We supply toys to a large retail chain that reopens our prices every January. It wants a palm-sized quadcopter toy without a camera, for indoor flying.

1. Volume is 200,000 a year. The aim is US$4.50 ex works for the aircraft alone, and the chain will ask for less each year.
2. Ready to fly and standing on its feet, it must fit our tray pocket of 160 x 160 x 50 mm.
3. It weighs no more than 45 g with its battery.
4. It flies for five minutes on a charge and flips on command, also with the battery half used.
5. It flies from our four-channel 2.4 GHz handset. Our charger serves one 3.7 V lithium cell through a two-pole BT2.0 connector. Users are 14 and over and change the battery by hand.
6. Flown into a flat wall at 1.5 m/s, at any heading, it must not touch the wall with its propellers. It must fly again after that, and after a 1 m fall on to its feet on a wooden floor.
7. If a propeller jams, all motors stop within half a second.
8. The user replaces propellers, and whatever shields them, without tools. Our service desk replaces a motor with a screwdriver and no soldering.
9. The pilot can tell front from rear in a dim room.
10. It is used indoors, in the dry, at up to 35 °C.
11. The maker is a plastics moulder with its own circuit board line. Its moulds take two side slides at most. Final assembly has few hands and no soldering.

**Design reasoning**

**What the numbers ask for**

At the 45 g limit each rotor carries 11 g in hover, and a flip needs a good deal more than that. I aim for about 35 g, so that cheap motors have thrust to spare. The fall sets the strength of the body: 0.045 kg x 9.81 x 1 m = 0.44 J. Stopped within the feet's 4.4 mm, that is at least 100 N on average, against a thrust of 0.19 N a rotor.

**Four motors that are also the legs**

Price rules out brushless motors, because each needs a three-phase driver. A brushed coreless motor needs one small MOSFET and a diode. I take a 7 mm can, 16.5 mm long, with the propeller straight on its 1 mm shaft.

The can has to hang below the propeller anyway, so its housing reaches down and becomes the leg. Separate legs would add four pieces and do nothing more.

The motors stand 65 mm apart in a square, with 55 mm propellers, which leaves 10 mm between discs. The tray would allow 64 mm propellers. At equal thrust, torque grows with diameter, so hover current rises from 0.68 to 0.79 A. The loss in 1.28 ohm of winding and leads rises from 0.59 to 0.80 W a motor, while shaft power falls only from 0.82 to 0.70 W. The larger propeller therefore drains the cell faster unless it has gears, which the price won't carry.

**Thrust, torque and the sagging cell**

I estimate 19 g a rotor at 24,400 rpm on a full cell, and 16 g at 3.7 V. At full throttle the motor needs 0.68 mN m/A x 1.4 A = 0.95 mN m. Stalled at 3.7 V it draws 2.6 A and gives at least 1.7 mN m. At full throttle on a full cell the voltage agrees: 1.74 V of back-EMF and 1.4 A x 1.28 ohm make 3.5 V, which is what a 4.2 V cell leaves after 5.6 A through 0.13 ohm. The motor's inner bush takes the thrust.

The cell holds 200 mAh: 0.74 Wh / 8 W = 5.5 minutes. One of 150 mAh would last 4.2 minutes, and at the same 30C rating it would give 4.5 A where full throttle takes 5.6 A. Ours is rated for 6 A.

At 3.7 V, full throttle pulls the board down to 3.1 V. A step-up converter therefore feeds the controller's regulator, so that a hard climb doesn't reset it.

**Guards: arcs or full rings**

Each guard is an arc of 132 degrees at radius 37.8 mm. The four together face a flat wall at every heading, and the wall stops 11 mm short of the blades.

Closed rings would also keep chair legs out, and with the motors farther apart they would fit the tray. Their rails alone add about 2 g. Hover power grows with mass to the power 1.5, so flight time drops from 5.5 to about 5.1 minutes before the longer arms are counted. I keep the arcs, which leave a gap of about 35 mm between neighbouring guards; the chain must still be asked about that.

The guards are separate PA6 pieces, because a bent one should cost the user a guard and not a body. A collar slips over the tower round each motor, and two hooks snap 0.3 mm under its barbs. A key sets the angle.

**A body in two mouldings**

At this volume every plastic piece is injection moulded. The frame and shell are ABS with 0.9 mm walls and meet at a level seam, 22.9 mm above the floor.

The two-slide limit shapes the frame. One slide comes from the nose and one from the tail, so everything that the main opening can't form must run fore and aft. The pods' cooling slots do so. The tail slide also forms the battery's sleeve. The shell needs no slide: blades of the core reach through windows under the barbs.

Each pod grips its can on four ridges that crush by 0.1 mm. The shell's tower clears the can by at least 0.25 mm a side, so only the frame locates it. The tower's top lip traps it with 0.3 mm of end play.

The feet are TPE and snap into the pods. Between the legs, the frame's lowest point is the bridge under the belly, 10.4 mm off the floor.

**A battery that comes out by hand**

The cell slides from the tail into a smooth sleeve, whose roof parts it from the board. A detent on a sprung tongue in the floor rises behind its shoulder. A pull of about 5 N on the taped head should free it; this is an estimate. The bridge stops the tongue before it can be bent too far. The lead ends in the BT2.0 plug that the charger needs.

**Board, leads and lamps**

The board is 0.8 mm FR4 with every part on top, so one reflow pass does all the soldering. Motor leads soldered to the board would save four pairs of connectors, but items 8 and 11 forbid it. Each motor has its own two-pole plug instead. Its 28 AWG leads climb a duct beside the can and are pressed into two slotted ribs along the arm.

The slide switch carries only the converter's 0.08 A. With it open, the gates are pulled low and the motors stop. A switch for 5.6 A would be larger and dearer.

A shunt lets the controller hold the total under 6 A and see a jam. Until it acts, four stalled motors take 9.3 A, within the cell's 12 A burst rating. Blue lamps in front and red ones behind shine through the arms' first vents.

**Assembly and service**

Feet and motors go into the frame first. The board follows with two screws, then the motor plugs, the shell and eight screws from below. Guards, propellers and battery go on last. To change a motor, the service desk unplugs the battery, pulls the propellers, removes the eight screws, lifts the shell and unplugs the motor.

**Check against the brief**

1. Volume: cavities and cycle times for 200,000 a year are still to be worked out. Price: not costed; it must be before release, against US$4.50 and the yearly cuts. Brushed direct drive, two body mouldings, a one-sided board and a small switch serve it.
2. Size: met, 142 x 142 x 41 mm over the guards, within 160 x 160 x 50 mm.
3. Mass: met, with a design figure of 35.3 g against 45 g. The pieces add up to about 36.6 g, still to be weighed, without the board's chips, which aren't in the model yet.
4. Five minutes: to be tested. It is 5.5 on paper, with little left for an aged cell. One that gives under 90% of its charge must be larger. Flips: to be tested. Estimated thrust is 1.75 times the 36.6 g at 3.7 V.
5. Charger connector: met, by the cell's BT2.0 plug. Battery change by hand: to be tested, since the 5 N is an estimate and the head stands only 1.3 mm out past the sleeve's roof. If fingers slip, it needs a pull tab. Binding to the handset: to be tested.
6. Propellers clear of a flat wall, and the fall: to be tested. The gap is 11 mm with the guards unbent, and they will flex in the bump. Within it they must absorb 0.5 x 0.0366 kg x (1.5 m/s)² = 0.041 J, 3.7 N on average. Their stiffness and the legs' strength must be worked out before release. A narrow post can still reach the blades between guards. About 3 N up or down at a rail bends it for good, so a landing upside down may cost a guard.
7. Jam: designed for 0.2 s, to be tested.
8. Propellers and guards without tools: to be tested. I expect about 25 N for a propeller and 20 N for a guard held at its collar, but a guard still dry from the mould may need 50 N, so guards must be moisture-conditioned first. Motor change: met, with eight screws and a plug, though ridges that are already crushed may grip the new can less firmly; if so, it needs a wrap of tape.
9. Lamps: blue and red are fitted; their brightness is to be tested, also from below, where the frame may need windows.
10. Indoor use: the pods are open for cooling, which suits dry rooms only. Motor temperature at 35 °C is to be tested.
11. Slides and soldering: met. No mould has more than two slides, and all soldering is done before final assembly. Assembly labour, with ten screws to drive, is not costed.

design.py (build123d, millimetres) builds the pieces and their assembly, and ends with product, the parts list, where each made piece names the folder of its shop programs. Its other words: bodies: what moves as one, the first standing still; joins: how the copies of a body hold; joints: a tree, each at 0 in the pose drawn; stops: copies that meet at the end of a range; cables: drawn only; order: each copy with the way it comes from, and how far; show: about six seconds of the product at work; limbs: a latch, tab or flap that bends as part of its piece; yearly: how many are made in a year; spec: the ratings, loads, sizes and flows of such a product; drives: what moves each axis; balances: it walks, flies, swims or balances. Part 1 of 2:

FILE: design.py
"""Mini quadcopter: four coreless motors in the legs of a two-piece moulded body."""

import functools
import math

from build123d import *


# Layout. The nose is at -y; left and right are as seen from in front. Each corner: its signs, the blades' angle, and the hand (1 anticlockwise).
MOTOR_PITCH = 65
HALF = MOTOR_PITCH / 2
REACH = HALF * math.sqrt(2)
CORNERS = {"front left": (-1, -1, -45, 1), "front right": (1, -1, 41, -1), "rear right": (1, 1, -47, 1), "rear left": (-1, 1, 49, -1)}
SEAM = 22.9
WALL = 0.9
DRAFT, SLIDE_DRAFT = 1, 0.55
OVERRUN = 1.2  # a room runs this far past the seam, so that it opens the half

# A quarter of the body's plan, at the seam and where the sloping flanks end: from the side out to the motor, and from there in to the tail.
RIM = [[(20.2, 7), (24.4, 16.6), (31.4, 25.8), (35.2, 29.8)], [(29.8, 35.2), (25.8, 31.4), (19, 25.7), (13.5, 22.7), (6, 21.4)]]
RIDGE = [[(16.2, 8.2), (21.6, 19), (29.5, 27.7), (33.3, 31.7)], [(31.7, 33.3), (27.7, 29.5), (21.3, 23.6), (15.4, 19.6), (6.6, 18.3)]]
TAIL = RIM[-1][-1][1]
# The right half of the faceted nose, at the seam and at the far end of its slope
NOSE_RIM = [(4.2, -24.8), (12, -19), (13.6, -12)]
NOSE_RIDGE = [(6.9, -20.9), (12.2, -17.6), (12.8, -12)]
NOSE_TOP, NOSE_BOTTOM = 28.1, 18.2

# Shell
SHELL_BAND, SHELL_RIDGE, SHELL_BLEND = 24.3, 29.4, 2.2
DECK = [(9, 29.2), (20, 28.5), (31, 27), (39, 26), (50, 25.8)]  # radius, height
CANOPY_TOP, CANOPY_R_ACROSS, CANOPY_R_ALONG = 34.7, 19.5, 36.5
BROW = [(27, 15.2, 18.4), (35, 11.6, 14.8)]  # height, half width, half length of the oval that trims the canopy
VENTS = [(12.85, 20.5, 1.4, 1.2, 20), (15.2, 21.25, 1.6, 0.95, 35), (17.45, 22.7, 1.8, 0.9, 45), (19.7, 24.35, 1.8, 0.9, 48)]  # x, y, length, width, angle
BOSS = [(6.8, SEAM), (6.6, SHELL_BAND), (5.5, 26.5)]  # radius, height
TOWER_D, TOWER_TOP, TOWER_MOUTH, TOWER_EDGE = 9.2, 31, 4, 0.6  # its bore clears the can by 0.25 a side
KEY_WIDTH, KEY_HEIGHT, KEY_REACH = 1.4, 1.5, 5.5
CLIP_R, CLIP_Z, CLIP_ARC = 4.85, 28.6, 24  # two barbs on each tower, for the hooks in the guard's collar
EAR = [(4.2, 3.7), (9.7, 1.3)]  # distance from the motor's axis, half width
EAR_AT, EAR_R, EAR_TOP, EAR_BOTTOM, EAR_SCOOP, EAR_EDGE = 7.8, 1.8, 24.8, 20.7, 2.1, 1.1
SPIGOT_D, SPIGOT_LENGTH = 2.4, 0.9  # under each ear of the shell; it locates the tower and takes the ear screw
PIP_R, PIP_HEIGHT, PIP_FROM, PIP_DEPTH = 1, 0.65, 1.35, 1
PLAY = 0.2  # between mouldings that each hold 0.1

# Frame
FRAME_BAND, FRAME_RIDGE, FRAME_BLEND = 20.9, 16.4, 1.6
KEEL = [(9, 17.1), (22, 17.8), (29, 18.7), (36, 19.2), (50, 19.3)]  # radius, height
BELLY = [(13.1, 8.6, -17, 16.5), (14.8, 11, -20.6, 16.6), (17, 11.15, -23, 16.7), (21.6, 11.3, -23.6, 16.8)]  # height, half width, front, rear
BELLY_NOSE_FLAT, BELLY_TAIL_R = 2.2, 1.4
BELLY_Z, BELLY_REAR = BELLY[0][0], BELLY[0][3]
FLOOR = BELLY_Z + WALL
POD = [(4.3, 4.4), (5.5, 18.5), (6.5, 20.5), (6.8, SEAM)]  # radius, height
POD_EDGE, POD_SCOOP = 0.8, 1.8
DUCT_AT, DUCT_ANGLE, DUCT = 3.65, 22, [(1, 9.6), (1.9, 12.8), (2, 19.5)]  # a groove that gives the motor's leads 1.1 beside the can; outer radius, height
FORKS, FORK_FLOOR, FORK_TOP, FORK_GRIP = (27.5, 35), 20.8, 22.6, 0.05  # two slotted ribs in each arm hold the leads under the seam
SLOT_BOTTOM, SLOT_TOP = 10.6, 17.4
SLOT_LOW, SLOT_HIGH = (2.75, 3.6), (3.1, 4)  # from the motor's axis; they follow the taper, to leave a full wall outside
GUSSET_AT, GUSSET = 2.4, [(13.8, 3.6, 1), (20.4, 9.3, 1.15)]  # off the arm's middle; height, reach from the motor's axis, thickness
GRIP_TOP, LEDGE_R, RIDGE_WIDTH, CRUSH = 22.4, 2.5, 0.8, 0.1  # the can crushes each ridge by 0.1
POST_X, POST_Y, POST_SIZE, POST_R, POST_BOTTOM, POST_STEP = 13.35, 10.5, 5.5, 1.8, 11.2, 0.9
WELL_D, WELL_SEAT, POST_TOP = 3.4, 21.4, 22.4
LIP_THICK, LIP_HEIGHT, LIP_LENGTH = 0.8, 0.7, 26
RIB_FROM, RIB_TO = 9, 11.4  # ribs that tie the posts and bosses in and carry the board

# Battery latch: a sprung tongue in the floor, whose round-topped detent rises behind the cell's shoulder. It bends 0.7 under 2.3 N, and a pull of about 5 N frees the cell
LATCH_WIDTH, LATCH_ROOT, LATCH_GAP, LATCH_RANGE = 9, 6, 1, 6
RUNNER_WIDTH, RUNNER_TOP = 5, FLOOR + 0.3
DETENT_HEIGHT, DETENT_CREST, DETENT_RAMP, DETENT_R = 1.2, 0.8, 2.6, 0.6
# The bridge under the belly stops the tongue at 36 MPa, short of yield; the right half of its outline and of its opening, as x and z
STOP_Z = BELLY_Z - (BELLY_REAR - LATCH_ROOT) * math.tan(math.radians(LATCH_RANGE))
BRIDGE = [(4.8, 10.4), (4.8, 11.1), (6.4, 11.1), (6.4, FLOOR - 0.4)]
BRIDGE_EYE = [(0.6, STOP_Z), (0.6, 11.3), (3.8, 11.3), (3.8, STOP_Z), (LATCH_WIDTH / 2 + LATCH_GAP, STOP_Z), (LATCH_WIDTH / 2 + LATCH_GAP, BELLY_Z)]  # its middle post ends at the stop
BRIDGE_THICK = 2.2

# Screws: self-tapping
SCREW_D, SCREW_HEAD_D, SCREW_HEAD_H = 1.4, 2.7, 1.16
BODY_SCREW, BOARD_SCREW = 5, 4
PILOT_D, CLEAR_D, SCREW_BOSS_D = 1.1, 1.7, 3
EAR_SCREW_D, EAR_SCREW, EAR_HEAD_D, EAR_HEAD_H = 1.2, 3.5, 2.3, 1
EAR_PILOT_D, EAR_CLEAR_D, EAR_SEAT = 0.95, 1.4, EAR_BOTTOM + 0.5

# Guard. It fends by flexing; from 3 N up or down at its rail it takes a set. Its collar goes oval over the barbs, and comes off at about 20 N.
COLLAR_D, COLLAR_BOTTOM, COLLAR_TOP, COLLAR_BORE = 11.2, BOSS[-1][1], 30, TOWER_D + PLAY
LAND_ARC = 100  # two lands of that bore centre the collar; between them it stands off the tower, with room to go oval
HOOK_R, HOOK_ARC = CLIP_R - 0.3, 20  # a hook on each land reaches under a barb
HOOK_Z = CLIP_Z + HOOK_R - COLLAR_BORE / 2
LUG_REACH, LUG_WIDTH = 7, 3.4  # it closes the collar round the tower's key
RAIL_R, RAIL_Z, RAIL_WIDTH, RAIL_HEIGHT, RAIL_ARC, BALL_D = 37.8, 40, 1.5, 2.1, 132, 2.4
STRUT_PITCH, STRUT_WIDTH, STRUT_CROWN, STRUT_KEEL = 55, 1.7, 0.25, 1.05
STRUT_ROOT = 4.4  # a strut's width in plan at the collar
STRUT_Z, STRUT_STRAIGHT, STRUT_BEND = 27.8, 23.4, 13.6
EJECTOR_PADS, EJECTOR_D = (8.4, 22), 2

# Propeller. Blade rows: radius, chord, height of the leading and of the trailing edge over the hub's foot, thickness.
HUB_Z, HUB_D, HUB_HEIGHT = 32, 3.9, 6.3
HUB_BORE, HUB_LANDS = 1.1, 0.95  # the shaft presses three flats in a clear bore, which let go at about 25 N; the core pin holds 0.025
BLADE = [(1, 2.6, 3.2, 2.1, 1), (4, 5.2, 3.35, 1.55, 0.8), (8, 6.7, 3.4, 1.25, 0.65), (12, 7.1, 3.4, 1.3, 0.6), (17, 6.6, 3.4, 1.7, 0.6),
         (22, 5.2, 3.35, 2.2, 0.6), (25.5, 3.5, 3.3, 2.6, 0.6), (27, 2, 3.25, 2.9, 0.5), (27.5, 0.9, 3.2, 3.05, 0.35)]  # chords; as thin as the melt will fill
BLADE_EDGE, BLADE_CAMBER, BLADE_CHORD = 0.25, 0.4, 7  # the camber holds at this chord
BLADE_SECTION = [(0, 0), (0.15, 0.75), (0.35, 1), (0.65, 1), (0.85, 0.85), (1, 0)]  # a cambered plate: place along the chord from the trailing edge, share of the thickness

# Foot
FOOT_D, FOOT_HEIGHT = 7, POD[0][1]
FOOT_NECK, FOOT_BEAD, FOOT_BEAD_HEIGHT, FOOT_CORE = 4, 4.9, 1.5, 2.2

# Motor: 716 coreless can with a 1 mm shaft
MOTOR_D, MOTOR_LENGTH, SHAFT_D, SHAFT_OUT, END_PLAY = 7, 16.5, 1, 6, 0.3
MOTOR_Z = TOWER_TOP - WALL - END_PLAY - MOTOR_LENGTH
CAN_WALL, CAP_D, CAP_HEIGHT, TUBE_D, BUSH_D, BUSH_LENGTH = 0.35, 6.6, 0.7, 2.4, 1.8, 1.5
MAGNET_D, MAGNET_FROM, MAGNET_TO, COIL_D, COIL_WALL, DISC_Z = 4.9, 4.8, 15, 5.9, 0.35, 3.2
WIRE_D = 0.65  # 28 AWG, UL 10064

# Battery: 751726 pouch cell, 28 long with the protection board in its taped head, which stands out of the tail for the fingers
CELL_WIDTH, CELL_HEIGHT, CELL_BODY, HEAD_LENGTH, HEAD_HEIGHT = 17, 7.5, 23, 5, 5
CELL_FRONT, CELL_PLAY = -5.5, 0.3
CELL_REAR = CELL_FRONT + PLAY + CELL_BODY + HEAD_LENGTH
CATCH = CELL_FRONT + CELL_BODY + CELL_PLAY  # the detent's foot; a longer cell rests on its ramp
SILL = CATCH + DETENT_HEIGHT
LATCH_TIP = SILL + DETENT_CREST + DETENT_RAMP
# The sleeve that it slides in, whose roof parts it from the board
BAY_HALF, BAY_BOTTOM, BAY_TOP, BAY_R = CELL_WIDTH / 2 + CELL_PLAY, RUNNER_TOP - 0.08, RUNNER_TOP + CELL_HEIGHT + CELL_PLAY, 1.2
SLEEVE_HALF, SLEEVE_FOOT, FLARE, FLARE_LENGTH = 10, 10.9, 0.7, 3

# Board and what stands on it, all on top
BOARD_Z, BOARD_THICK, BOARD_SCREW_X = 23.3, 0.8, 12.6
BOARD_TOP = BOARD_Z + BOARD_THICK
BOARD = [(14.8, 2.2), (11, 3.4), (11, 11.5), (12, 12.5), (14.8, 12.5), (14.8, 20.6), (11, 20.6), (9, 19.9)]  # a quarter
SOCKET_X, SOCKET_Y, SOCKET_WIDTH, SOCKET_DEPTH, SOCKET_HEIGHT = 14, 15.3, 4.2, 4.5, 1.4  # Molex Pico-EZmate, 2 poles, mated from above; at the middle of the side where the wires leave
PLUG_WIDTH, PLUG_HEIGHT, PLUG_IN, PLUG_SEAT, PLUG_PITCH = 3.2, 1.2, 3.8, 0.35, 1.2
PLUG_GRIP = 0.04
SWITCH_X, SWITCH_Y, SWITCH_SIZE, SWITCH_TRAVEL, KNOB_SIZE = -4.2, 17.9, (6.7, 2.6, 1.4), 1.5, (1.3, 2.5, 0.8)
SWITCH_PEGS, SWITCH_PEG_D = 3, 0.9
LAMP_X, LAMP_Y, LAMP_SIZE, LAMP_BASE = VENTS[0][0], 19.1, (1.6, 0.8, 0.6), 0.2  # an 0603 LED at each corner, under an arm's first vent

POWER_SIZE, POWER_PLUG_SIZE, POWER_IN, POWER_X, POWER_MOUTH = (8, 6.2, 3.4), (10, 4.8, 2.2), 5, 4.4, 23.5
POWER_PITCH, POWER_TAIL, LEAD_D = 2, (3.5, 1, 0.5), 1.3  # the lead is 22 AWG

UP = (Align.CENTER, Align.CENTER, Align.MIN)
DOWN = (Align.CENTER, Align.CENTER, Align.MAX)
SLOPE = math.tan(math.radians(DRAFT))
HEADINGS = [math.degrees(math.atan2(sy, sx)) for sx, sy, _, _ in CORNERS.values()]
ARMS = [Location((0, 0, 0), (0, 0, heading)) for heading in HEADINGS]  # x runs out along the arm
PODS = [arm * Location((REACH, 0, 0)) for arm in ARMS]
AXES = [(sx * HALF, sy * HALF) for sx, sy, _, _ in CORNERS.values()]
POSTS = [(sx * POST_X, sy * POST_Y) for sx, sy, _, _ in CORNERS.values()]
EARS = [place * Location((EAR_AT, 0, 0)) for place in PODS]
DUCT_X, DUCT_Y = HALF - DUCT_AT * math.sin(math.radians(DUCT_ANGLE)), HALF - DUCT_AT * math.cos(math.radians(DUCT_ANGLE))
DUCTS = [(sx * DUCT_X, sy * DUCT_Y) for sx, sy, _, _ in CORNERS.values()]


def both_sides(half):
    """An outline from its right half."""
    return half + [(-x, y) for x, y in half[::-1]]


BOARD_OUTLINE = both_sides([(x, -y) for x, y in BOARD[::-1]] + BOARD)


def outline(runs, inset, z):
    """A face at height z through runs of points, anticlockwise: a curve along each run and a line to the next, all drawn in by inset."""
    ring = [Vector(x, y, z) for run in runs for x, y in run]
    moved = []
    for before, point, after in zip(ring[-1:] + ring, ring, ring[1:] + ring[:1]):
        a, b = (Vector(0, 0, 1).cross(way).normalized() for way in (point - before, after - point))
        moved.append(point + (a + b) * (inset / (1 + a.dot(b))))
    edges, k = [], 0
    for run in runs:
        if len(run) > 1:
            spans = [sum(map(math.dist, run[:n], run[1:n + 1])) for n in range(len(run))]
            edges.append(Edge.make_spline(moved[k:k + len(run)], parameters=spans))
        k += len(run)
        edges.append(Edge.make_line(moved[k - 1], moved[k % len(moved)]))
    return Face(Wire(edges))


def plan(quarter, inset, z):
    """The X-shaped plan from its quarter."""
    side, end = quarter
    runs = [[(x, -y) for x, y in side[::-1]] + side, both_sides(end)]
    return outline(runs + [[(-x, -y) for x, y in run] for run in runs], inset, z)


def nose(way, wall):
    """The faceted nose above the seam (way 1) or below it (-1)."""
    band, ridge = (SHELL_BAND, NOSE_TOP) if way > 0 else (FRAME_BAND, NOSE_BOTTOM)
    rows = [(NOSE_RIM, wall, SEAM - way * OVERRUN * bool(wall)), (NOSE_RIM, wall + 0.05, band - way * 0.4 * wall), (NOSE_RIDGE, 0.45 * wall, ridge - way * wall)]
    with BuildPart() as facets:
        loft([outline([[point] for point in both_sides(half)], inset, z) for half, inset, z in rows], ruled=True)
    return facets.part


def turned(profile):
    """A solid of revolution about z from (radius, height) points."""
    with BuildPart() as solid:
        with BuildSketch(Plane.XZ):
            with BuildLine():
                Polyline(profile, close=True)
            make_face()
        revolve(axis=Axis.Z)
    return solid.part


@functools.cache
def cross(way, wall):
    """The four arms and the middle above the seam (way 1) or below it (-1); with a wall, the room inside."""
    band, ridge, blend, crown = (SHELL_BAND, SHELL_RIDGE, SHELL_BLEND, DECK) if way > 0 else (FRAME_BAND, FRAME_RIDGE, FRAME_BLEND, KEEL)
    sink = way * 0.45 * wall
    with BuildPart() as body:
        loft([plan(RIM, wall, SEAM - way * OVERRUN * bool(wall)), plan(RIM, wall + 0.05, band - sink), plan(RIDGE, wall, ridge - sink)], ruled=True)
        with BuildSketch(Plane.XZ.rotated((0, 0, 45))):
            with BuildLine():
                line = Spline([(r, z - way * wall) for r, z in crown], tangents=[(1, 0), (1, 0)])
                Polyline(line @ 1, (crown[-1][0], SEAM - 3 * way), (0, SEAM - 3 * way), (0, crown[0][1] - way * wall), line @ 0)
            make_face()
        revolve(axis=Axis.Z, mode=Mode.INTERSECT)
        deck = body.faces().filter_by(GeomType.REVOLUTION).sort_by(SortBy.AREA)[-1]
        flanks = [edge for edge in deck.edges() if abs(abs(edge.center().X) - abs(edge.center().Y)) > 1 and 14 < math.hypot(edge.center().X, edge.center().Y) < REACH - 2]
        fillet(flanks, blend - wall)
    return body.part


def canopy(wall):
    """The dome, curved both ways and trimmed by a sloping oval brow."""
    with BuildPart() as dome:
        pivot = (0, 0, CANOPY_TOP - CANOPY_R_ALONG)
        with BuildSketch(Plane(pivot, x_dir=(1, 0, 0), z_dir=(0, 0, 1))):
            with BuildLine():
                arc = CenterArc((0, CANOPY_R_ALONG - CANOPY_R_ACROSS), CANOPY_R_ACROSS - wall, 10, 160)
                Line(arc @ 1, arc @ 0)
            make_face()
        revolve(axis=Axis(pivot, (1, 0, 0)), revolution_arc=180)
        for z, across, along in BROW:
            with BuildSketch(Plane.XY.offset(z - wall / 3)):
                Ellipse(across - wall, along - wall)
        loft(ruled=True, mode=Mode.INTERSECT)
    return dome.part


def ear(bottom, top):
    """The tab beyond a motor, in the pod's frame."""
    with BuildPart() as tab:
        with BuildSketch(Plane.XY.offset(bottom)) as shape:
            (root, wide), (tip, narrow) = EAR
            Polygon((root, -wide), (tip, -narrow), (tip, narrow), (root, wide), align=None)
            fillet(shape.vertices().group_by(Axis.X)[-1], EAR_R)
        extrude(amount=top - bottom)
    return tab.part


def pip(play):
    """The half-round on the front left ear that lets the shell go on one way only."""
    centre = -HALF - EAR_AT / math.sqrt(2)
    with BuildPart() as key:
        with BuildSketch(Plane.XZ.offset(PIP_FROM - centre - play)):
            with Locations((centre, SEAM)):
                Ellipse(PIP_R + play, PIP_HEIGHT + play)
        extrude(amount=PIP_DEPTH + 2 * play)
    return key.part


@functools.cache
def shell_skin(wall):
    """The shell as one solid; with a wall, the room inside it."""
    (r0, z0), (r1, z1), (r2, z2) = BOSS
    tower, low = TOWER_D / 2, SEAM - OVERRUN * bool(wall)
    bore, taper = tower - wall + 0.12 * wall / WALL, (TOWER_TOP - z2) * SLOPE * 0.75
    with BuildPart() as skin:
        add([cross(1, wall), nose(1, wall), canopy(wall)])
        with Locations(PODS):
            add(turned([(0, low), (r0 - wall, low), (r1 - wall, z1 - wall / 3), (r2 - 0.65 * wall, z2 - wall), (bore, z2 - wall),
                        (bore - taper, TOWER_TOP - wall), (0, TOWER_TOP - wall)]))
        with Locations(EARS), Locations((0, 0, EAR_TOP - 3 * bool(wall))):
            Cylinder(EAR_SCOOP + wall, 5, align=UP, mode=Mode.SUBTRACT)
    return skin.part


def tail_notches():
    """The openings in the shell's tail for the sleeve's roof, the switch knob and the power socket."""
    with BuildPart() as notches:
        with BuildSketch(Plane.XZ.offset(-BELLY_REAR)):
            for x, width, top in ((0, 2 * SLEEVE_HALF, BOARD_Z), (SWITCH_X, KNOB_SIZE[0] + SWITCH_TRAVEL + 0.8, BOARD_TOP + SWITCH_SIZE[2] - 0.1),
                                  (POWER_X, POWER_SIZE[1], BOARD_TOP + POWER_SIZE[2])):
                with Locations((x, SEAM)):
                    RectangleRounded(width + 2 * PLAY, 2 * (top + PLAY - SEAM), 0.4)
        extrude(amount=BELLY_REAR - TAIL - 2)
    return notches.part


def clips(window):
    """A tower's two barbs; or the windows under them, through which the mould forms the 45 degree ramps that let the guard be pulled off."""
    root, bore, reach = TOWER_D / 2 - 0.1, COLLAR_BORE / 2, CLIP_R + 0.2
    if window:
        arc, profile = CLIP_ARC + 2, [(root - 0.06, SHELL_BAND), (reach + 0.06, SHELL_BAND), (reach, CLIP_Z + reach - bore), (root, CLIP_Z + root - bore)]
    else:
        arc, profile = CLIP_ARC, [(root - 0.05, CLIP_Z - 0.3), (CLIP_R, CLIP_Z - 0.3), (CLIP_R, CLIP_Z + 0.45), (root - 0.05, COLLAR_TOP + 0.3)]
    with BuildPart() as pair:
        for middle in (90, 270):
            with BuildSketch(Plane.XZ.rotated((0, 0, middle - arc / 2))):
                Polygon(*profile, align=None)
            revolve(axis=Axis.Z, revolution_arc=arc)
    return pair.part


def make_shell():
    with BuildPart() as shell:
        add(shell_skin(0))
        tab = ear(SEAM, EAR_TOP)
        with Locations(PODS):
            add(tab.fillet(EAR_EDGE, tab.edges().group_by(Axis.Z)[-1].sort_by(Axis.X)[1:]))
            with Locations((-KEY_REACH, 0, COLLAR_BOTTOM - 0.3)):  # key for the guard
                Box(2, KEY_WIDTH, KEY_HEIGHT + 0.3, align=(Align.MIN, Align.CENTER, Align.MIN))
            add(clips(False))
            add(clips(True), mode=Mode.SUBTRACT)
        add(shell_skin(WALL), mode=Mode.SUBTRACT)

        # Screw bosses hang from the deck, and spigots from the ears
        with BuildPart(mode=Mode.PRIVATE) as bosses:
            with Locations([(x, y, POST_TOP) for x, y in POSTS]):
                Cone(SCREW_BOSS_D / 2, SCREW_BOSS_D / 2 + 7 * SLOPE, 7, align=UP)
            add(cross(1, WALL / 2), mode=Mode.INTERSECT)
        add(bosses.part)
        with Locations([(x, y, POST_TOP) for x, y in POSTS]):
            Cone(PILOT_D / 2 + 0.02, PILOT_D / 2 - 0.02, BODY_SCREW + 0.4, align=UP, mode=Mode.SUBTRACT)
            Cone(CLEAR_D / 2, PILOT_D / 2 - 0.1, 0.4, align=UP, mode=Mode.SUBTRACT)
        with Locations(EARS):
            end, pilot = SEAM - SPIGOT_LENGTH, EAR_PILOT_D / 2
            add(turned([(0, end), (SPIGOT_D / 2 - 0.25, end), (SPIGOT_D / 2, end + 0.3), (SPIGOT_D / 2, SEAM), (0, SEAM)]))
            add(turned([(0, end), (pilot + 0.15, end), (pilot, end + 0.2), (pilot, EAR_TOP), (0, EAR_TOP)]), mode=Mode.SUBTRACT)

        # Tower mouths with a lead-in for the motor, vents, notches
        with Locations(PODS):
            add(turned([(0, COLLAR_BOTTOM - WALL - 0.1), (MOTOR_D / 2 + 0.7, COLLAR_BOTTOM - WALL - 0.1), (MOTOR_D / 2 + 0.15, COLLAR_BOTTOM - WALL + 0.45),
                        (TOWER_MOUTH / 2, COLLAR_BOTTOM), (TOWER_MOUTH / 2, TOWER_TOP), (0, TOWER_TOP)]), mode=Mode.SUBTRACT)
            add(turned([(TOWER_D / 2 - TOWER_EDGE - 0.1, TOWER_TOP + 0.1), (TOWER_D / 2, TOWER_TOP + 0.1), (TOWER_D / 2, TOWER_TOP - TOWER_EDGE)]), mode=Mode.SUBTRACT)
        with BuildSketch(Plane.XY.offset(SHELL_BAND)):
            for x, y, length, width, angle in VENTS:
                with Locations((x, y)):
                    Ellipse(length / 2, width / 2, rotation=angle)
            mirror(about=Plane.YZ)
            mirror(about=Plane.XZ)
        extrude(amount=5, mode=Mode.SUBTRACT)
        add([tail_notches(), pip(PLAY)], mode=Mode.SUBTRACT)
    return shell.part


def belly(wall):
    """The battery box under the middle."""
    with BuildPart() as box:
        for (z, half, front, rear), rise, share in zip(BELLY, (1, 0.55, 0.35, 1), (0.35, 1, 1, 1)):
            half, front, rear = half - wall * share, front + wall * share, rear - wall
            with BuildSketch(Plane.XY.offset(z + wall * rise)) as row:
                with Locations((0, (front + rear) / 2)):
                    Rectangle(2 * half, rear - front)
                fillet(row.vertices().group_by(Axis.Y)[0], half - BELLY_NOSE_FLAT)
                fillet(row.vertices().group_by(Axis.Y)[-1], BELLY_TAIL_R - wall)
        loft(ruled=True)
    return box.part


def pod(wall):
    """A motor's leg, with two gussets to the arm at -x and a scoop under the ear for the driver."""
    (r0, z0), (r1, z1), (r2, z2), (r3, z3) = POD
    top = z3 + OVERRUN * bool(wall)
    with BuildPart() as leg:
        add(turned([(0, z0 + wall), (r0 - 0.9 * wall, z0 + wall), (r1 - wall, z1 + wall / 4), (r2 - wall, z2 + wall / 4), (r3 - wall, top), (0, top)]))
        if not wall:
            fillet(leg.edges().group_by(Axis.Z)[0], POD_EDGE)
            for side in (-1, 1):
                for z, reach, thick in GUSSET:
                    with BuildSketch(Plane.XY.offset(z)):
                        with Locations((-reach / 2, side * GUSSET_AT)):
                            Rectangle(reach, thick)
                loft(ruled=True)
        with Locations((EAR_AT, 0, EAR_BOTTOM + wall)):
            Cylinder(POD_SCOOP + wall, EAR_BOTTOM - z1 + wall, align=DOWN, mode=Mode.SUBTRACT)
    return leg.part


@functools.cache
def frame_skin(wall):
    """The frame as one solid; with a wall, the room inside it."""
    with BuildPart() as skin:
        add([cross(-1, wall), nose(-1, wall), belly(wall)])
        with Locations(PODS):
            add(pod(wall))
        with Locations(DUCTS):
            add(turned([(0, DUCT[0][1]), *[(r - wall, z) for r, z in DUCT], (0, DUCT[-1][1])]))
    return skin.part


def pod_slots(way, length):
    """The cooling slots of the front pods (way -1) or the rear ones (1), which widen toward that end."""
    with BuildPart() as slots:
        for x, side in ((sx * HALF, side) for sx in (-1, 1) for side in (-1, 1)):
            for run in (-4.6, length):
                grow = run * SLOPE / 2
                corners = [(SLOT_LOW[0] - grow, SLOT_BOTTOM - grow), (SLOT_LOW[1] + grow, SLOT_BOTTOM - grow), (SLOT_HIGH[1] + grow, SLOT_TOP + grow), (SLOT_HIGH[0] - grow, SLOT_TOP + grow)]
                with BuildSketch(Plane.XZ.offset(-way * (HALF + run))):
                    Polygon(*[(x + side * out, z) for out, z in corners[::side]], align=None)
            loft(ruled=True)
    return slots.part


def bay(rear):
    """The room in the sleeve, from the cell's stop back to y = rear; its sides flare at the mouth."""
    with BuildPart() as room:
        for y, flare in ((CELL_FRONT, 0), (SILL, 0), (SILL + FLARE_LENGTH, FLARE), (rear, FLARE)):
            grow = (y - CELL_FRONT) * math.tan(math.radians(SLIDE_DRAFT))
            with BuildSketch(Plane.XZ.offset(-y)):
                with Locations((0, (BAY_BOTTOM + BAY_TOP) / 2)):
                    RectangleRounded(2 * (BAY_HALF + grow + flare), BAY_TOP - BAY_BOTTOM + 2 * grow, BAY_R)
        loft(ruled=True)
    return room.part


def sleeve():
    """The battery's sleeve as a solid block, whose top carries the board."""
    with BuildPart() as block:
        for z, half, front in ((FLOOR - 0.4, SLEEVE_FOOT, CELL_FRONT - WALL - 0.3), (BOARD_Z, SLEEVE_HALF, CELL_FRONT - WALL - 0.1)):
            with BuildSketch(Plane.XY.offset(z)):
                Polygon(*both_sides([(half, front), (half, TAIL + 1)]), align=None)
        loft(ruled=True)
    return block.part


def roof_slot():
    """The room over the runner and the detent's front ramp, open through the sleeve's roof: the mould's core forms them."""
    with BuildPart() as slot:
        for z in (FLOOR, BOARD_Z + 0.5):
            grow = (z - FLOOR) * SLOPE * 0.6
            with BuildSketch(Plane.XY.offset(z)):
                Polygon(*both_sides([(RUNNER_WIDTH / 2 + grow, CELL_FRONT - grow), (RUNNER_WIDTH / 2 + grow, SILL + DETENT_CREST / 4 + grow)]), align=None)
        loft(ruled=True)
    return slot.part


def runner():
    """The raised strip that the cell slides on, ending in the detent."""
    crest = RUNNER_TOP + DETENT_HEIGHT
    with BuildPart() as strip:
        with BuildSketch(Plane.YZ) as side:
            Polygon((CELL_FRONT - 0.3, FLOOR - 0.3), (LATCH_TIP, FLOOR - 0.3), (LATCH_TIP, FLOOR), (SILL + DETENT_CREST, crest), (SILL, crest), (CATCH, RUNNER_TOP),
                    (CELL_FRONT - 0.3, RUNNER_TOP), align=None)
            fillet(side.vertices().group_by(Axis.Y)[-1], DETENT_R)
        extrude(amount=RUNNER_WIDTH / 2 + 0.05, both=True)
    return strip.part


def latch_slots(start, end):
    """The two round-ended slots that free the tongue."""
    with BuildPart() as slots:
        with BuildSketch(Plane.XY.offset(BELLY_Z)):
            with Locations((0, (start + end) / 2)), GridLocations(LATCH_WIDTH + LATCH_GAP, 0, 2, 1):
                SlotOverall(end - start, LATCH_GAP, rotation=90)
        extrude(amount=RUNNER_TOP - BELLY_Z)
    return slots.part


def bridge_eye(rear):
    """The opening between the tongue and the bridge, back to y = rear."""
    with BuildPart() as eye:
        with BuildSketch(Plane.XZ.offset(BRIDGE_THICK - BELLY_REAR)):
            Polygon(*both_sides(BRIDGE_EYE), align=None)
        extrude(amount=BELLY_REAR - BRIDGE_THICK - rear)
    return eye.part


def rib(centre, length, bottom, top, thick=WALL + 0.1):
    """An upright rib along x with draft all round; its sizes hold at the top."""
    with BuildPart() as web:
        for z in (bottom, top):
            grow = 1.2 * (top - z) * SLOPE
            with BuildSketch(Plane.XY.offset(z)):
                with Locations(centre):
                    Rectangle(length + grow, thick + grow)
        loft(ruled=True)
    return web.part


def post():
    """A screw post: square below the frame's floor, round above it."""
    floor = KEEL[1][1] + 0.05
    with BuildPart() as tube:
        for z, size in ((POST_BOTTOM, POST_SIZE - 0.1), (floor, POST_SIZE + 0.1)):
            with BuildSketch(Plane.XY.offset(z)):
                RectangleRounded(size, size, POST_R)
        loft(ruled=True)
        with Locations((0, 0, floor)):
            Cone(WELL_D / 2 + WALL, WELL_D / 2 + WALL - 0.1, POST_TOP - floor, align=UP)
    return tube.part


def screw_well():
    """The well of a body screw, its seat and its clearance hole."""
    mouth = WELL_D / 2 + (WELL_SEAT - POST_BOTTOM) * SLOPE * 0.6
    return turned([(0, POST_BOTTOM), (mouth, POST_BOTTOM), (WELL_D / 2 - 0.1, WELL_SEAT), (CLEAR_D / 2, WELL_SEAT), (CLEAR_D / 2, POST_TOP), (0, POST_TOP)])


def ear_seat():
    """Through an ear of the frame: the seat of the screw's head, its clearance hole, and the pocket for the shell's spigot."""
    head, clear, pocket, floor = (EAR_HEAD_D + PLAY) / 2, EAR_CLEAR_D / 2, (SPIGOT_D + PLAY) / 2, SEAM - SPIGOT_LENGTH
    return turned([(0, EAR_BOTTOM), (head, EAR_BOTTOM), (head, EAR_SEAT), (clear, EAR_SEAT), (clear, floor), (pocket - 0.1, floor), (pocket, floor + 0.1), (pocket, SEAM), (0, SEAM)])


def make_frame():
    with BuildPart() as frame:
        add(frame_skin(0))
        with Locations(PODS):
            add(ear(EAR_BOTTOM, SEAM))
        add(pip(0))
        add(frame_skin(WALL), mode=Mode.SUBTRACT)
        with Locations(AXES):
            add(slot_backs())

        # Inside: the battery's sleeve, ribs, board bosses, wire forks, seam lips
        with BuildPart(mode=Mode.PRIVATE) as ribs:
            add(sleeve())
            for side in (-1, 1):
                for y, top, thick in ((-POST_Y, BOARD_Z, WALL + 0.1), (0, BOARD_Z - 0.2, 1.8), (POST_Y, POST_TOP - 0.2, 3)):
                    add(rib((side * (RIB_FROM + RIB_TO) / 2, y), RIB_TO - RIB_FROM, FLOOR - 0.2, top, thick))
            with Locations((BOARD_SCREW_X, 0, BOARD_Z), (-BOARD_SCREW_X, 0, BOARD_Z)):
                Cone(SCREW_BOSS_D / 2 + 6 * SLOPE, SCREW_BOSS_D / 2, 6, align=DOWN)
            with Locations(ARMS), Locations([(r, 0, 0) for r in FORKS]):
                add(fork())
            add(seam_lips())
            add(frame_skin(WALL / 2), mode=Mode.INTERSECT)
        add(ribs.part)
        with Locations([(x, y, SEAM) for x, y in AXES]):
            add(motor_ribs())

        # Screw posts at the belly's sides; the front pair is stepped
        with Locations(POSTS):
            add(post())
            add(screw_well(), mode=Mode.SUBTRACT)
        with Locations((0, -POST_Y, POST_BOTTOM)):
            Box(2 * POST_X - 0.6, POST_SIZE + 1, POST_STEP, align=UP, mode=Mode.SUBTRACT)

        # Battery bay, the latch's tongue and detent, and the bridge that stops the tongue
        with Locations((0, BELLY_REAR - 1, BELLY_Z)):
            Box(LATCH_WIDTH, LATCH_TIP - BELLY_REAR + 1, RUNNER_TOP - BELLY_Z, align=(Align.CENTER, Align.MIN, Align.MIN))
        with BuildSketch(Plane.XZ.offset(-BELLY_REAR)):
            Polygon(*both_sides(BRIDGE), align=None)
        extrude(amount=BRIDGE_THICK)
        for room in (bay(LATCH_TIP + 1), roof_slot(), bridge_eye(LATCH_TIP), latch_slots(LATCH_ROOT, LATCH_TIP + 1)):
            add(room, mode=Mode.SUBTRACT)
        add(runner())

        # Holes: pilots for the board, feet, ear screws, cooling slots
        with Locations((BOARD_SCREW_X, 0, BOARD_Z), (-BOARD_SCREW_X, 0, BOARD_Z)):
            Cone(PILOT_D / 2 - 0.02, PILOT_D / 2 + 0.02, BOARD_SCREW, align=DOWN, mode=Mode.SUBTRACT)
            Cone(PILOT_D / 2 - 0.1, CLEAR_D / 2, 0.4, align=DOWN, mode=Mode.SUBTRACT)
        with Locations(PODS):
            Cylinder(FOOT_NECK / 2 + 0.05, FOOT_HEIGHT + WALL + 0.1, align=UP, mode=Mode.SUBTRACT)
        with Locations(EARS):
            add(ear_seat(), mode=Mode.SUBTRACT)
        add([pod_slots(-1, 6), pod_slots(1, 6)], mode=Mode.SUBTRACT)
    return frame.part


def seam_lips():
    """A lip along each side of the waist, which the shell's rim slips over."""
    inner = WALL + PLAY + LIP_THICK
    with BuildPart() as lips:
        extrude(plan(RIM, WALL / 4, KEEL[0][1]), amount=SEAM - KEEL[0][1], dir=(0, 0, 1))
        extrude(plan(RIM, WALL + PLAY, SEAM), amount=LIP_HEIGHT, dir=(0, 0, 1))
        loft([plan(RIM, inner + 0.2, FLOOR), plan(RIM, inner, SEAM + 1)], ruled=True, mode=Mode.SUBTRACT)
        loft([Face.make_rect(MOTOR_PITCH, LIP_LENGTH + 2 * SLOPE * (SEAM - z), Plane.XY.offset(z)) for z in (FLOOR, SEAM + 1)], ruled=True, mode=Mode.INTERSECT)
    return lips.part


def fork():
    """A rib across the arm, with a slot that grips the motor's two leads side by side."""
    half = WIRE_D - FORK_GRIP / 2
    with BuildPart() as web:
        with Locations(Location((0, 0, 0), (0, 0, 90))):
            add(rib((0, 0), 2 * POD[-1][0], KEEL[0][1], FORK_TOP))
        with BuildSketch(Plane.YZ):
            Polygon(*both_sides([(half, FORK_FLOOR), (half, FORK_TOP - 0.5), (half + 0.5, FORK_TOP)]), align=None)
        extrude(amount=WALL, both=True, mode=Mode.SUBTRACT)
    return web.part


def slot_backs():
    """Fills the pod's wall to a flat behind the strip outside each slot."""
    low, high = SLOT_LOW[1] - 0.2, SLOT_HIGH[1] - 0.15
    with BuildPart() as backs:
        add(pod(WALL / 2))
        with BuildSketch(Plane.XZ):
            Polygon((low - 0.05, FOOT_HEIGHT), (POD[-1][0], FOOT_HEIGHT), (POD[-1][0], SLOT_TOP + WALL), (high, SLOT_TOP + WALL), (low, SLOT_BOTTOM - 0.5), align=None)
            mirror(about=Plane.YZ)
        extrude(amount=POD[-1][0], both=True, mode=Mode.INTERSECT)
    return backs.part


def crush_ridge(bottom):
    """A ridge on the motor rib at +x. It has a lead-in on top and runs straight down to the ledge or the slot, so that the core draws freely."""
    crest, foot, top = MOTOR_D / 2 - CRUSH, MOTOR_D / 2 + 0.35, GRIP_TOP - 0.7
    with BuildPart() as ridge:
        for z, x in ((bottom, crest), (top - 0.8, crest), (top, foot - 0.1)):
            with BuildSketch(Plane.XY.offset(z - SEAM)):
                Polygon((x, 0.05), (x, -0.05), (foot, -RIDGE_WIDTH / 2), (foot, RIDGE_WIDTH / 2), align=None)
        loft(ruled=True)
    return ridge.part


def motor_ribs():
    """Four ribs, each with a crush ridge that grips the can; the two between the slots carry its ledges. From the seam down."""
    (r0, z0), (r1, z1), (r2, z2), _ = POD
    grip = MOTOR_D / 2 + 0.06
    back = [(grip + 0.75 * SLOPE * (GRIP_TOP - MOTOR_Z), GRIP_TOP - 0.6), (grip + 0.5, GRIP_TOP), (r2 - 0.25, GRIP_TOP), (r2 - 0.45, z2), (r1 - 0.45, z1)]
    with BuildPart() as ribs:
        for angle in (0, 90, 180, 270):
            foot = [(r0 - 0.45, z0 + 0.6), (LEDGE_R, z0 + 0.6), (LEDGE_R + 0.15, MOTOR_Z), (grip, MOTOR_Z)] if angle % 180 else [(r1 - 0.6, SLOT_TOP - 0.3), (grip + 0.04, SLOT_TOP - 0.3)]
            with BuildSketch(Plane.XZ.rotated((0, 0, angle))):
                Polygon(*[(r, z - SEAM) for r, z in (back + foot)[::-1]], align=None)
            extrude(amount=WALL, both=True)
        web = rib((0, 0), 2 * r2, z0 - SEAM, GRIP_TOP - SEAM)
        add(web + web.rotate(Axis.Z, 90), mode=Mode.INTERSECT)
        for angle, bottom in ((0, SLOT_TOP - 0.2), (90, MOTOR_Z - 0.2)):
            with PolarLocations(0, 2, angle):
                add(crush_ridge(bottom))
    return ribs.part


def strut_section(x, width):
    """A strut's section: a low crown over its widest line and a round keel under it."""
    flank = STRUT_Z - STRUT_KEEL + STRUT_WIDTH / 2
    with BuildSketch(Plane.YZ.offset(x)) as section:
        with BuildLine():
            EllipticalCenterArc((0, STRUT_Z), width / 2, STRUT_CROWN, start_angle=0, arc_size=180)
            EllipticalCenterArc((0, flank), width / 2, STRUT_WIDTH / 2, start_angle=180, arc_size=180)
            for side in (-1, 1):
                Line((side * width / 2, STRUT_Z), (side * width / 2, flank))
        make_face()
    return section.sketch.face()


def key_notch():
    """The room in the guard's collar for the tower's key."""
    with BuildPart() as notch:
        with Locations((-KEY_REACH - PLAY, 0, COLLAR_BOTTOM)):
            Box(2, KEY_WIDTH + PLAY, KEY_HEIGHT + PLAY, align=(Align.MIN, Align.CENTER, Align.MIN))
    return notch.part


def make_guard():
    with BuildPart() as strut:
        with BuildLine(Plane.XZ) as bend:
            CenterArc((STRUT_STRAIGHT, STRUT_Z + STRUT_BEND), STRUT_BEND, -90, math.degrees(math.acos(1 - (RAIL_Z - STRUT_Z) / STRUT_BEND)))
        sweep(strut_section(STRUT_STRAIGHT, STRUT_WIDTH), path=bend.wire())
        loft([strut_section(COLLAR_D / 2 - 0.6, STRUT_ROOT), strut_section(STRUT_STRAIGHT, STRUT_WIDTH)], ruled=True)
        with Locations([(r, 0, STRUT_Z - 0.05) for r in EJECTOR_PADS]):
            Cylinder(EJECTOR_D / 2, STRUT_KEEL + 0.15, align=DOWN)
    bore, recess = COLLAR_BORE / 2, CLIP_R + PLAY / 2
    with BuildPart() as guard:
        with BuildSketch(Plane.XZ.rotated((0, 0, -RAIL_ARC / 2))):
            with Locations((RAIL_R, RAIL_Z)):
                RectangleRounded(RAIL_WIDTH, RAIL_HEIGHT, 0.6)
        revolve(axis=Axis.Z, revolution_arc=RAIL_ARC)
        with Locations((0, 0, RAIL_Z)), PolarLocations(RAIL_R, 2, -RAIL_ARC / 2, RAIL_ARC, endpoint=True):
            Sphere(BALL_D / 2)
        with PolarLocations(0, 3, -STRUT_PITCH, 2 * STRUT_PITCH, endpoint=True):
            add(strut.part)
        add(turned([(recess, COLLAR_BOTTOM), (COLLAR_D / 2, COLLAR_BOTTOM), (COLLAR_D / 2, COLLAR_TOP), (recess, COLLAR_TOP)]))
        for crest, arc in ((bore, LAND_ARC), (HOOK_R, HOOK_ARC)):
            for middle in (90, 270):
                with BuildSketch(Plane.XZ.rotated((0, 0, middle - arc / 2))):
                    Polygon((recess, COLLAR_BOTTOM), (recess, CLIP_Z + recess - bore), (crest, CLIP_Z + crest - bore), (crest, COLLAR_BOTTOM + recess - crest), align=None)
                revolve(axis=Axis.Z, revolution_arc=arc)
        with BuildSketch(Plane.XY.offset(COLLAR_BOTTOM)) as lug:
            Polygon((-LUG_REACH, LUG_WIDTH / 2), (-LUG_REACH, -LUG_WIDTH / 2), (-recess, -LUG_WIDTH / 2), (-recess, LUG_WIDTH / 2), align=None)
            fillet(lug.vertices().group_by(Axis.X)[0], 0.8)
        extrude(amount=STRUT_Z - COLLAR_BOTTOM)
        add(key_notch(), mode=Mode.SUBTRACT)
    return guard.part


def camber_line(chord, lead, trail, swell=0):
    """Points (y, z) along the middle of a blade's section, the leading edge at +y; with a swell, along its back or its face."""
    rise = BLADE_CAMBER * chord / BLADE_CHORD
    return [(chord * (u - 0.5), trail + (lead - trail) * u + rise * 4 * u * (1 - u) * (0.7 + 0.6 * u) + swell * share) for u, share in BLADE_SECTION]


def blade_section(radius, chord, lead, trail, thick):
    """A cambered section with a blunt edge fore and aft."""
    upper, lower = ([Vector(radius, y, z + side * BLADE_EDGE / 2) for y, z in camber_line(chord, lead, trail, side * (thick - BLADE_EDGE) / 2)] for side in (1, -1))
    return Face(Wire([Edge.make_spline(upper), Edge.make_line(upper[-1], lower[-1]), Edge.make_spline(lower[::-1]), Edge.make_line(lower[0], upper[0])]))


def make_propeller(hand):
    """Hand 1 lifts when it turns anticlockwise, seen from above."""
    with BuildPart() as blade:
        loft([blade_section(*row) for row in BLADE])
    with BuildPart() as propeller:
        with BuildSketch(Plane.XZ.rotated((0, 0, 90))):
            with BuildLine():
                shoulder, depth = HUB_HEIGHT - HUB_D / 2 - 0.15, MOTOR_Z + MOTOR_LENGTH + SHAFT_OUT - HUB_Z
                Polyline((0, HUB_HEIGHT), (0, depth), (HUB_BORE / 2, depth), (HUB_BORE / 2, 0.3), (HUB_BORE / 2 + 0.25, 0), (HUB_D / 2, 0), (HUB_D / 2, shoulder))
                TangentArc((HUB_D / 2, shoulder), (0, HUB_HEIGHT), tangent=(0, 1))
            make_face()
        revolve(axis=Axis.Z)
        for angle in (0, 120, 240):
            with BuildSketch(Plane.XZ.rotated((0, 0, angle))):
                Polygon((HUB_BORE / 2 + 0.1, 0.25), (HUB_BORE / 2 + 0.1, depth), (HUB_LANDS / 2, depth), (HUB_LANDS / 2, 0.75), align=None)
            extrude(amount=HUB_BORE / 3, both=True)
        with PolarLocations(0, 2):
            add(blade.part)
        if hand < 0:
            mirror(about=Plane.XZ, mode=Mode.REPLACE)
    return propeller.part


def make_propeller_ccw():
    return make_propeller(1)


def make_propeller_cw():
    return make_propeller(-1)


def make_foot():
    neck = FOOT_HEIGHT + WALL
    with BuildPart() as foot:
        add(turned([(0, 0), (FOOT_D / 2 - 0.06, 0), (FOOT_D / 2, FOOT_HEIGHT), (FOOT_NECK / 2, FOOT_HEIGHT), (FOOT_NECK / 2, neck), (FOOT_BEAD / 2, neck), (FOOT_BEAD / 2, neck + 0.3),
                    (FOOT_NECK / 2 - 0.2, neck + FOOT_BEAD_HEIGHT), (FOOT_CORE / 2, neck + FOOT_BEAD_HEIGHT), (FOOT_CORE / 2 - 0.1, 2), (0, 2)]))
        fillet(foot.edges().group_by(Axis.Z)[0], 0.4)
    return foot.part


def make_board():
    with BuildPart() as board:
        with BuildSketch():
            Polygon(*BOARD_OUTLINE, align=None)
            with Locations((BOARD_SCREW_X, 0), (-BOARD_SCREW_X, 0)):
                Circle(CLEAR_D / 2, mode=Mode.SUBTRACT)
            with Locations((SWITCH_X, SWITCH_Y)), GridLocations(SWITCH_PEGS, 0, 2, 1):
                Circle(SWITCH_PEG_D / 2, mode=Mode.SUBTRACT)
        extrude(amount=BOARD_THICK)
    return board.part


def make_motor_can():
    """The drawn can, with the tube that carries the magnet and the bushes."""
    r, top = MOTOR_D / 2, MOTOR_LENGTH
    with BuildPart() as can:
        add(turned([(r - CAN_WALL, CAP_HEIGHT), (r, CAP_HEIGHT), (r, top), (BUSH_D / 2, top), (BUSH_D / 2, MAGNET_FROM), (TUBE_D / 2, MAGNET_FROM),
                    (TUBE_D / 2, top - 0.6), (r - CAN_WALL, top - 0.6)]))
        fillet(can.edges().group_by(Axis.Z)[-1].sort_by(SortBy.RADIUS)[-1], 0.35)
    return can.part


def make_motor_magnet():
    with BuildPart() as magnet:
        Cylinder(MAGNET_D / 2, MAGNET_TO - MAGNET_FROM, align=UP)
        Hole(TUBE_D / 2)
    return magnet.part


def make_motor_bush():
    with BuildPart() as bush:
        Cylinder(BUSH_D / 2, BUSH_LENGTH, align=UP)
        Hole(SHAFT_D / 2 + 0.02)
    return bush.part


def make_motor_cap():
    """The end cap: a cup with the shaft's thrust seat and two brushes."""
    r = MOTOR_D / 2
    with BuildPart() as cap:
        add(turned([(0, 0), (CAP_D / 2, 0), (CAP_D / 2, CAP_HEIGHT), (r - CAN_WALL, CAP_HEIGHT), (r - CAN_WALL, DISC_Z - 0.5), (r - 1, DISC_Z - 0.5), (r - 1, 0.8), (0, 0.8)]))
        with Locations((0, 0.82, 1.6), (0, -0.82, 1.6)):
            Box(2 * r - 2, 0.2, 0.6, align=UP)
    return cap.part


def make_motor_rotor():
    """Shaft, commutator, disc and the self-supporting coil."""
    r, coil, tip = SHAFT_D / 2, COIL_D / 2, MOTOR_LENGTH + SHAFT_OUT
    return turned([(0, 0.85), (r, 0.85), (r, 1.3), (0.7, 1.3), (0.7, DISC_Z), (coil, DISC_Z), (coil, MAGNET_TO), (coil - COIL_WALL, MAGNET_TO), (coil - COIL_WALL, DISC_Z + 1),
                   (0.85, DISC_Z + 1), (0.85, MAGNET_FROM - 0.05), (r, MAGNET_FROM - 0.05), (r, tip - 0.15), (r - 0.15, tip), (0, tip)])


def make_battery():
    """The cell's body, its shoulder, and the thinner taped head."""
    shoulder = (CELL_HEIGHT - HEAD_HEIGHT) / 2
    with BuildPart() as cell:
        for y, height in ((0, CELL_HEIGHT), (CELL_BODY, CELL_HEIGHT), (CELL_BODY + shoulder, HEAD_HEIGHT), (CELL_BODY + HEAD_LENGTH, HEAD_HEIGHT)):
            with BuildSketch(Plane.XZ.offset(-y)):
                with Locations((0, CELL_HEIGHT / 2)):
                    RectangleRounded(CELL_WIDTH, height, 2)
        loft(ruled=True)
        fillet(cell.edges().group_by(Axis.Y)[0], 1)
    return cell.part


def keyed(width, height, start, length):
    """A plug's nose along x, with its key on top."""
    with BuildPart() as nose:
        with BuildSketch(Plane.YZ.offset(start)):
            Rectangle(width, height)
            with Locations((1.2, height / 2)):
                Rectangle(0.8, 0.4)
        extrude(amount=length)
    return nose.part

def arm_plug(grip):
    """The flat plug, with a key on one flank; its wires leave at x = 0."""
    with BuildPart() as plug:
        with BuildSketch(Plane.XY.offset(PLUG_SEAT)):
            Rectangle(PLUG_IN, PLUG_WIDTH + grip, align=(Align.MAX, Align.CENTER))
            with Locations((-PLUG_IN / 2, PLUG_WIDTH / 2)):
                Rectangle(0.8, 0.4)
        extrude(amount=PLUG_HEIGHT)
    return plug.part


def make_arm_socket():
    with BuildPart() as socket:
        Box(SOCKET_DEPTH, SOCKET_WIDTH, SOCKET_HEIGHT, align=(Align.MAX, Align.CENTER, Align.MIN))
        add(arm_plug(0), mode=Mode.SUBTRACT)
    return socket.part


def make_arm_plug():
    with BuildPart() as plug:
        add(arm_plug(PLUG_GRIP))
        chamfer(plug.edges().group_by(Axis.Z)[0].filter_by(lambda edge: edge.length > 1), 0.15)
    return plug.part


def make_power_socket():
    with BuildPart() as socket:
        Box(*POWER_SIZE, align=(Align.MIN, Align.CENTER, Align.CENTER))
        add(keyed(*POWER_PLUG_SIZE[1:], 0, POWER_IN), mode=Mode.SUBTRACT)
        with Locations((POWER_SIZE[0], 0, -POWER_SIZE[2] / 2)), GridLocations(0, POWER_PITCH, 1, 2):  # solder tails
            Box(*POWER_TAIL, align=(Align.MIN, Align.CENTER, Align.MIN))
    return socket.part


def make_battery_plug():
    length, width, height = POWER_PLUG_SIZE
    with BuildPart() as plug:
        add(keyed(width + PLUG_GRIP, height, POWER_IN - length, length))
        with Locations((POWER_IN - length, 0, 0)):
            Box(1, POWER_SIZE[1], height, align=(Align.MIN, Align.CENTER, Align.CENTER))
        chamfer(plug.edges().filter_by(Axis.Z).group_by(Axis.X)[-1].filter_by(lambda edge: edge.length > 1), 0.4)
    return plug.part


def switch_slider(travel, play):
    """The switch's knob on its sliding block, or the room that it needs."""
    width, length, height = KNOB_SIZE
    with BuildPart() as slider:
        Box(2.6 + travel, 1.6 + 2 * play, height + 2 * play)
        Box(width + travel + 2 * play, SWITCH_SIZE[1] / 2 + length, height + 2 * play, align=(Align.CENTER, Align.MIN, Align.CENTER))
    return slider.part


def make_switch():
    with BuildPart() as case:
        Box(*SWITCH_SIZE)
        add(switch_slider(SWITCH_TRAVEL, 0.04), mode=Mode.SUBTRACT)
    return case.part


def make_switch_knob():
    return switch_slider(0, 0)


def make_lamp():
    length, width, height = LAMP_SIZE
    with BuildPart() as lamp:
        Box(length, width, LAMP_BASE, align=UP)
        Box(length - 2 * LAMP_BASE, width, height, align=UP)
    return lamp.part


def make_screw(d, length, head_d, head_h):
    r, head = d / 2, head_d / 2
    with BuildPart() as screw:
        add(turned([(0, -length), (0.1 * d, -length), (r, 0.8 * d - length), (r, 0), (head, 0), (head, 0.58 * head_h), (head - 0.4, head_h), (0, head_h)]))
        with Locations((0, 0, head_h)), PolarLocations(0, 2, 0, 180):
            Box(d + 0.1, d / 4, head_h / 2, align=DOWN, mode=Mode.SUBTRACT)
    return screw.part


def make_body_screw():
    return make_screw(SCREW_D, BODY_SCREW, SCREW_HEAD_D, SCREW_HEAD_H)


def make_board_screw():
    return make_screw(SCREW_D, BOARD_SCREW, SCREW_HEAD_D, SCREW_HEAD_H)


def make_ear_screw():
    return make_screw(EAR_SCREW_D, EAR_SCREW, EAR_HEAD_D, EAR_HEAD_H)


POLE_Z = BOARD_TOP + PLUG_SEAT + PLUG_HEIGHT / 2
SOCKETS = [Location((sx * SOCKET_X, sy * SOCKET_Y, BOARD_TOP), (0, 0, 90 - 90 * sx)) for sx, sy, _, _ in CORNERS.values()]
SWITCH_AT = (SWITCH_X, SWITCH_Y, BOARD_TOP + SWITCH_SIZE[2] / 2)
POWER_Z = BOARD_TOP + POWER_SIZE[2] / 2
POWER = Location((POWER_X, POWER_MOUTH, POWER_Z), (0, 0, -90))
LAMPS = [Location((sx * LAMP_X, sy * LAMP_Y, BOARD_TOP)) for sx, sy, _, _ in CORNERS.values()]
ROTORS = [Location((sx * HALF, sy * HALF, HUB_Z), (0, 0, angle)) for sx, sy, angle, _ in CORNERS.values()]

if __name__ == "__main__":
    guard, foot, lamp, socket, plug = make_guard(), make_foot(), make_lamp(), make_arm_socket(), make_arm_plug()
    can, magnet, bush, cap, rotor = make_motor_can(), make_motor_magnet(), make_motor_bush(), make_motor_cap(), make_motor_rotor()
    ccw, cw, body_screw, board_screw, ear_screw = make_propeller_ccw(), make_propeller_cw(), make_body_screw(), make_board_screw(), make_ear_screw()
    motors = [place * Location((0, 0, MOTOR_Z)) for place in PODS]
    assembly = Compound(children=[
        Location() * make_frame(),  # Frame-1
        Location() * make_shell(),  # Shell-1
        *[place * guard for place in PODS],  # Guard
        *[place * foot for place in PODS],  # Foot
        *[place * ccw for place in ROTORS[0::2]],  # Propeller CCW
        *[place * cw for place in ROTORS[1::2]],  # Propeller CW
        *[place * can for place in motors],  # Motor can
        *[place * Location((0, 0, MAGNET_FROM)) * magnet for place in motors],  # Motor magnet
        *[place * Location((0, 0, MOTOR_LENGTH - BUSH_LENGTH)) * bush for place in motors],  # Motor top bush
        *[place * Location((0, 0, MAGNET_FROM)) * bush for place in motors],  # Motor inner bush
        *[place * cap for place in motors],  # Motor end cap
        *[place * rotor for place in motors],  # Motor rotor
        Location((0, 0, BOARD_Z)) * make_board(),  # Control board-1
        *[place * socket for place in SOCKETS],  # Arm socket
        *[place * plug for place in SOCKETS],  # Arm plug
        Location(SWITCH_AT) * make_switch(),  # Power switch-1
        Location(SWITCH_AT) * Location((-SWITCH_TRAVEL / 2, 0, 0)) * make_switch_knob(),  # Switch knob-1
        *[place * lamp for place in LAMPS[:2]],  # Front LED
        *[place * lamp for place in LAMPS[2:]],  # Rear LED
        Location((0, CELL_FRONT + PLAY, RUNNER_TOP)) * make_battery(),  # Battery-1
        POWER * make_power_socket(),  # Power socket-1
        POWER * make_battery_plug(),  # Battery plug-1
        *[Location((x, y, WELL_SEAT), (180, 0, 0)) * body_screw for x, y in POSTS],  # Body screw
        *[Location((side * BOARD_SCREW_X, 0, BOARD_TOP)) * board_screw for side in (-1, 1)],  # Board screw
        *[place * Location((0, 0, EAR_SEAT), (180, 0, 0)) * ear_screw for place in EARS],  # Ear screw
    ])


def four(name):
    return [f"{name}-{k}" for k in range(1, 5)]


def wire(colour, points, d=WIRE_D):
    """A wire on the body from (point, direction) pairs."""
    return {"d": d, "finish": f"{colour} plastic", "through": [["body", list(point), list(way)] for point, way in points]}


def motor_wires(sx, sy, hand):
    """A motor's two leads: from its plug through the arm's forks, down the pod's duct and up into the end cap. They are laid out for the rear right corner."""
    def on_arm(along, across, z):
        return ((along - across) / math.sqrt(2), (along + across) / math.sqrt(2), z)

    colours = ("white", "black") if hand > 0 else ("red", "blue")
    bend, held = 3.1 * WIRE_D, FORK_FLOOR + WIRE_D
    wires = []
    for side, colour in zip((-1, 1), colours[::sx * sy]):
        angle, rise, across = math.radians(DUCT_ANGLE - side * 5), MOTOR_D / 2 + 0.5, side * WIRE_D / 2
        x, y = HALF - rise * math.sin(angle), HALF - rise * math.cos(angle)
        run = [((SOCKET_X, SOCKET_Y + side * PLUG_PITCH / 2, POLE_Z), (1, 0, 0)), (on_arm(23.4, across - 0.5, 23.4), on_arm(1, 0, -1.1)),
               *[(on_arm(r, across, held), on_arm(1, 0, 0)) for r in FORKS],
               (on_arm(REACH - rise - bend, across - 1.3, held - 0.2), on_arm(1, -0.2, -0.2)), ((x, y, held - 0.4 - bend), BELOW), ((x, y, MOTOR_Z), BELOW),
               ((x, y + bend, MOTOR_Z - bend), (0, 1, 0)), ((x, y + 2 * bend, MOTOR_Z), ABOVE)]
        wires.append(wire(colour, [[(sx * u, sy * v, w) for u, v, w in pair] for pair in run]))
    return wires


def battery_wire(side):
    """One pole of the battery's lead, in a loop from its taped head to its plug."""
    x, z, back = side * POWER_PITCH / 2, RUNNER_TOP + CELL_HEIGHT / 2, POWER_MOUTH + POWER_PLUG_SIZE[0] - POWER_IN
    across = (2 * POWER_X, 0, POWER_Z - z)
    loop = [((x - POWER_X, CELL_REAR, z), (0, 1, 0)), ((x - POWER_X, back, z), (0, 1, 0)), ((x, back + math.hypot(*across) / 2, (z + POWER_Z) / 2), across), ((x + POWER_X, back, POWER_Z), (0, -1, 0))]
    return wire("red" if side < 0 else "black", loop, LEAD_D)


MOTOR = "coreless DC motor 716, 7 x 16.5, 3.7 V 1.5 A, 1.2 ohm, 50000 rpm unloaded"
SWITCH = "slide switch, PCM12 pattern, SPDT, 2.5 knob, 6 V 0.3 A"
PROPELLERS = ["Propeller CCW-1", "Propeller CW-1", "Propeller CCW-2", "Propeller CW-2"]
LEDS = ["Front LED-1", "Front LED-2", "Rear LED-1", "Rear LED-2"]
MOTOR_PARTS = ["Motor can", "Motor magnet", "Motor top bush", "Motor inner bush", "Motor end cap", "Motor rotor"]
ROTOR_NAMES = [f"{corner} rotor" for corner in CORNERS]
ABOVE, BELOW = [0, 0, 1], [0, 0, -1]


def spin(turns, yaw=0):
    """Every rotor turned in its own sense; to yaw, one diagonal runs ahead and the other lags."""
    return {name: 360 * (hand * turns + yaw) for name, (_, _, _, hand) in zip(ROTOR_NAMES, CORNERS.values())}


product = {
    "name": "Mini quadcopter",
    "yearly": 200000,
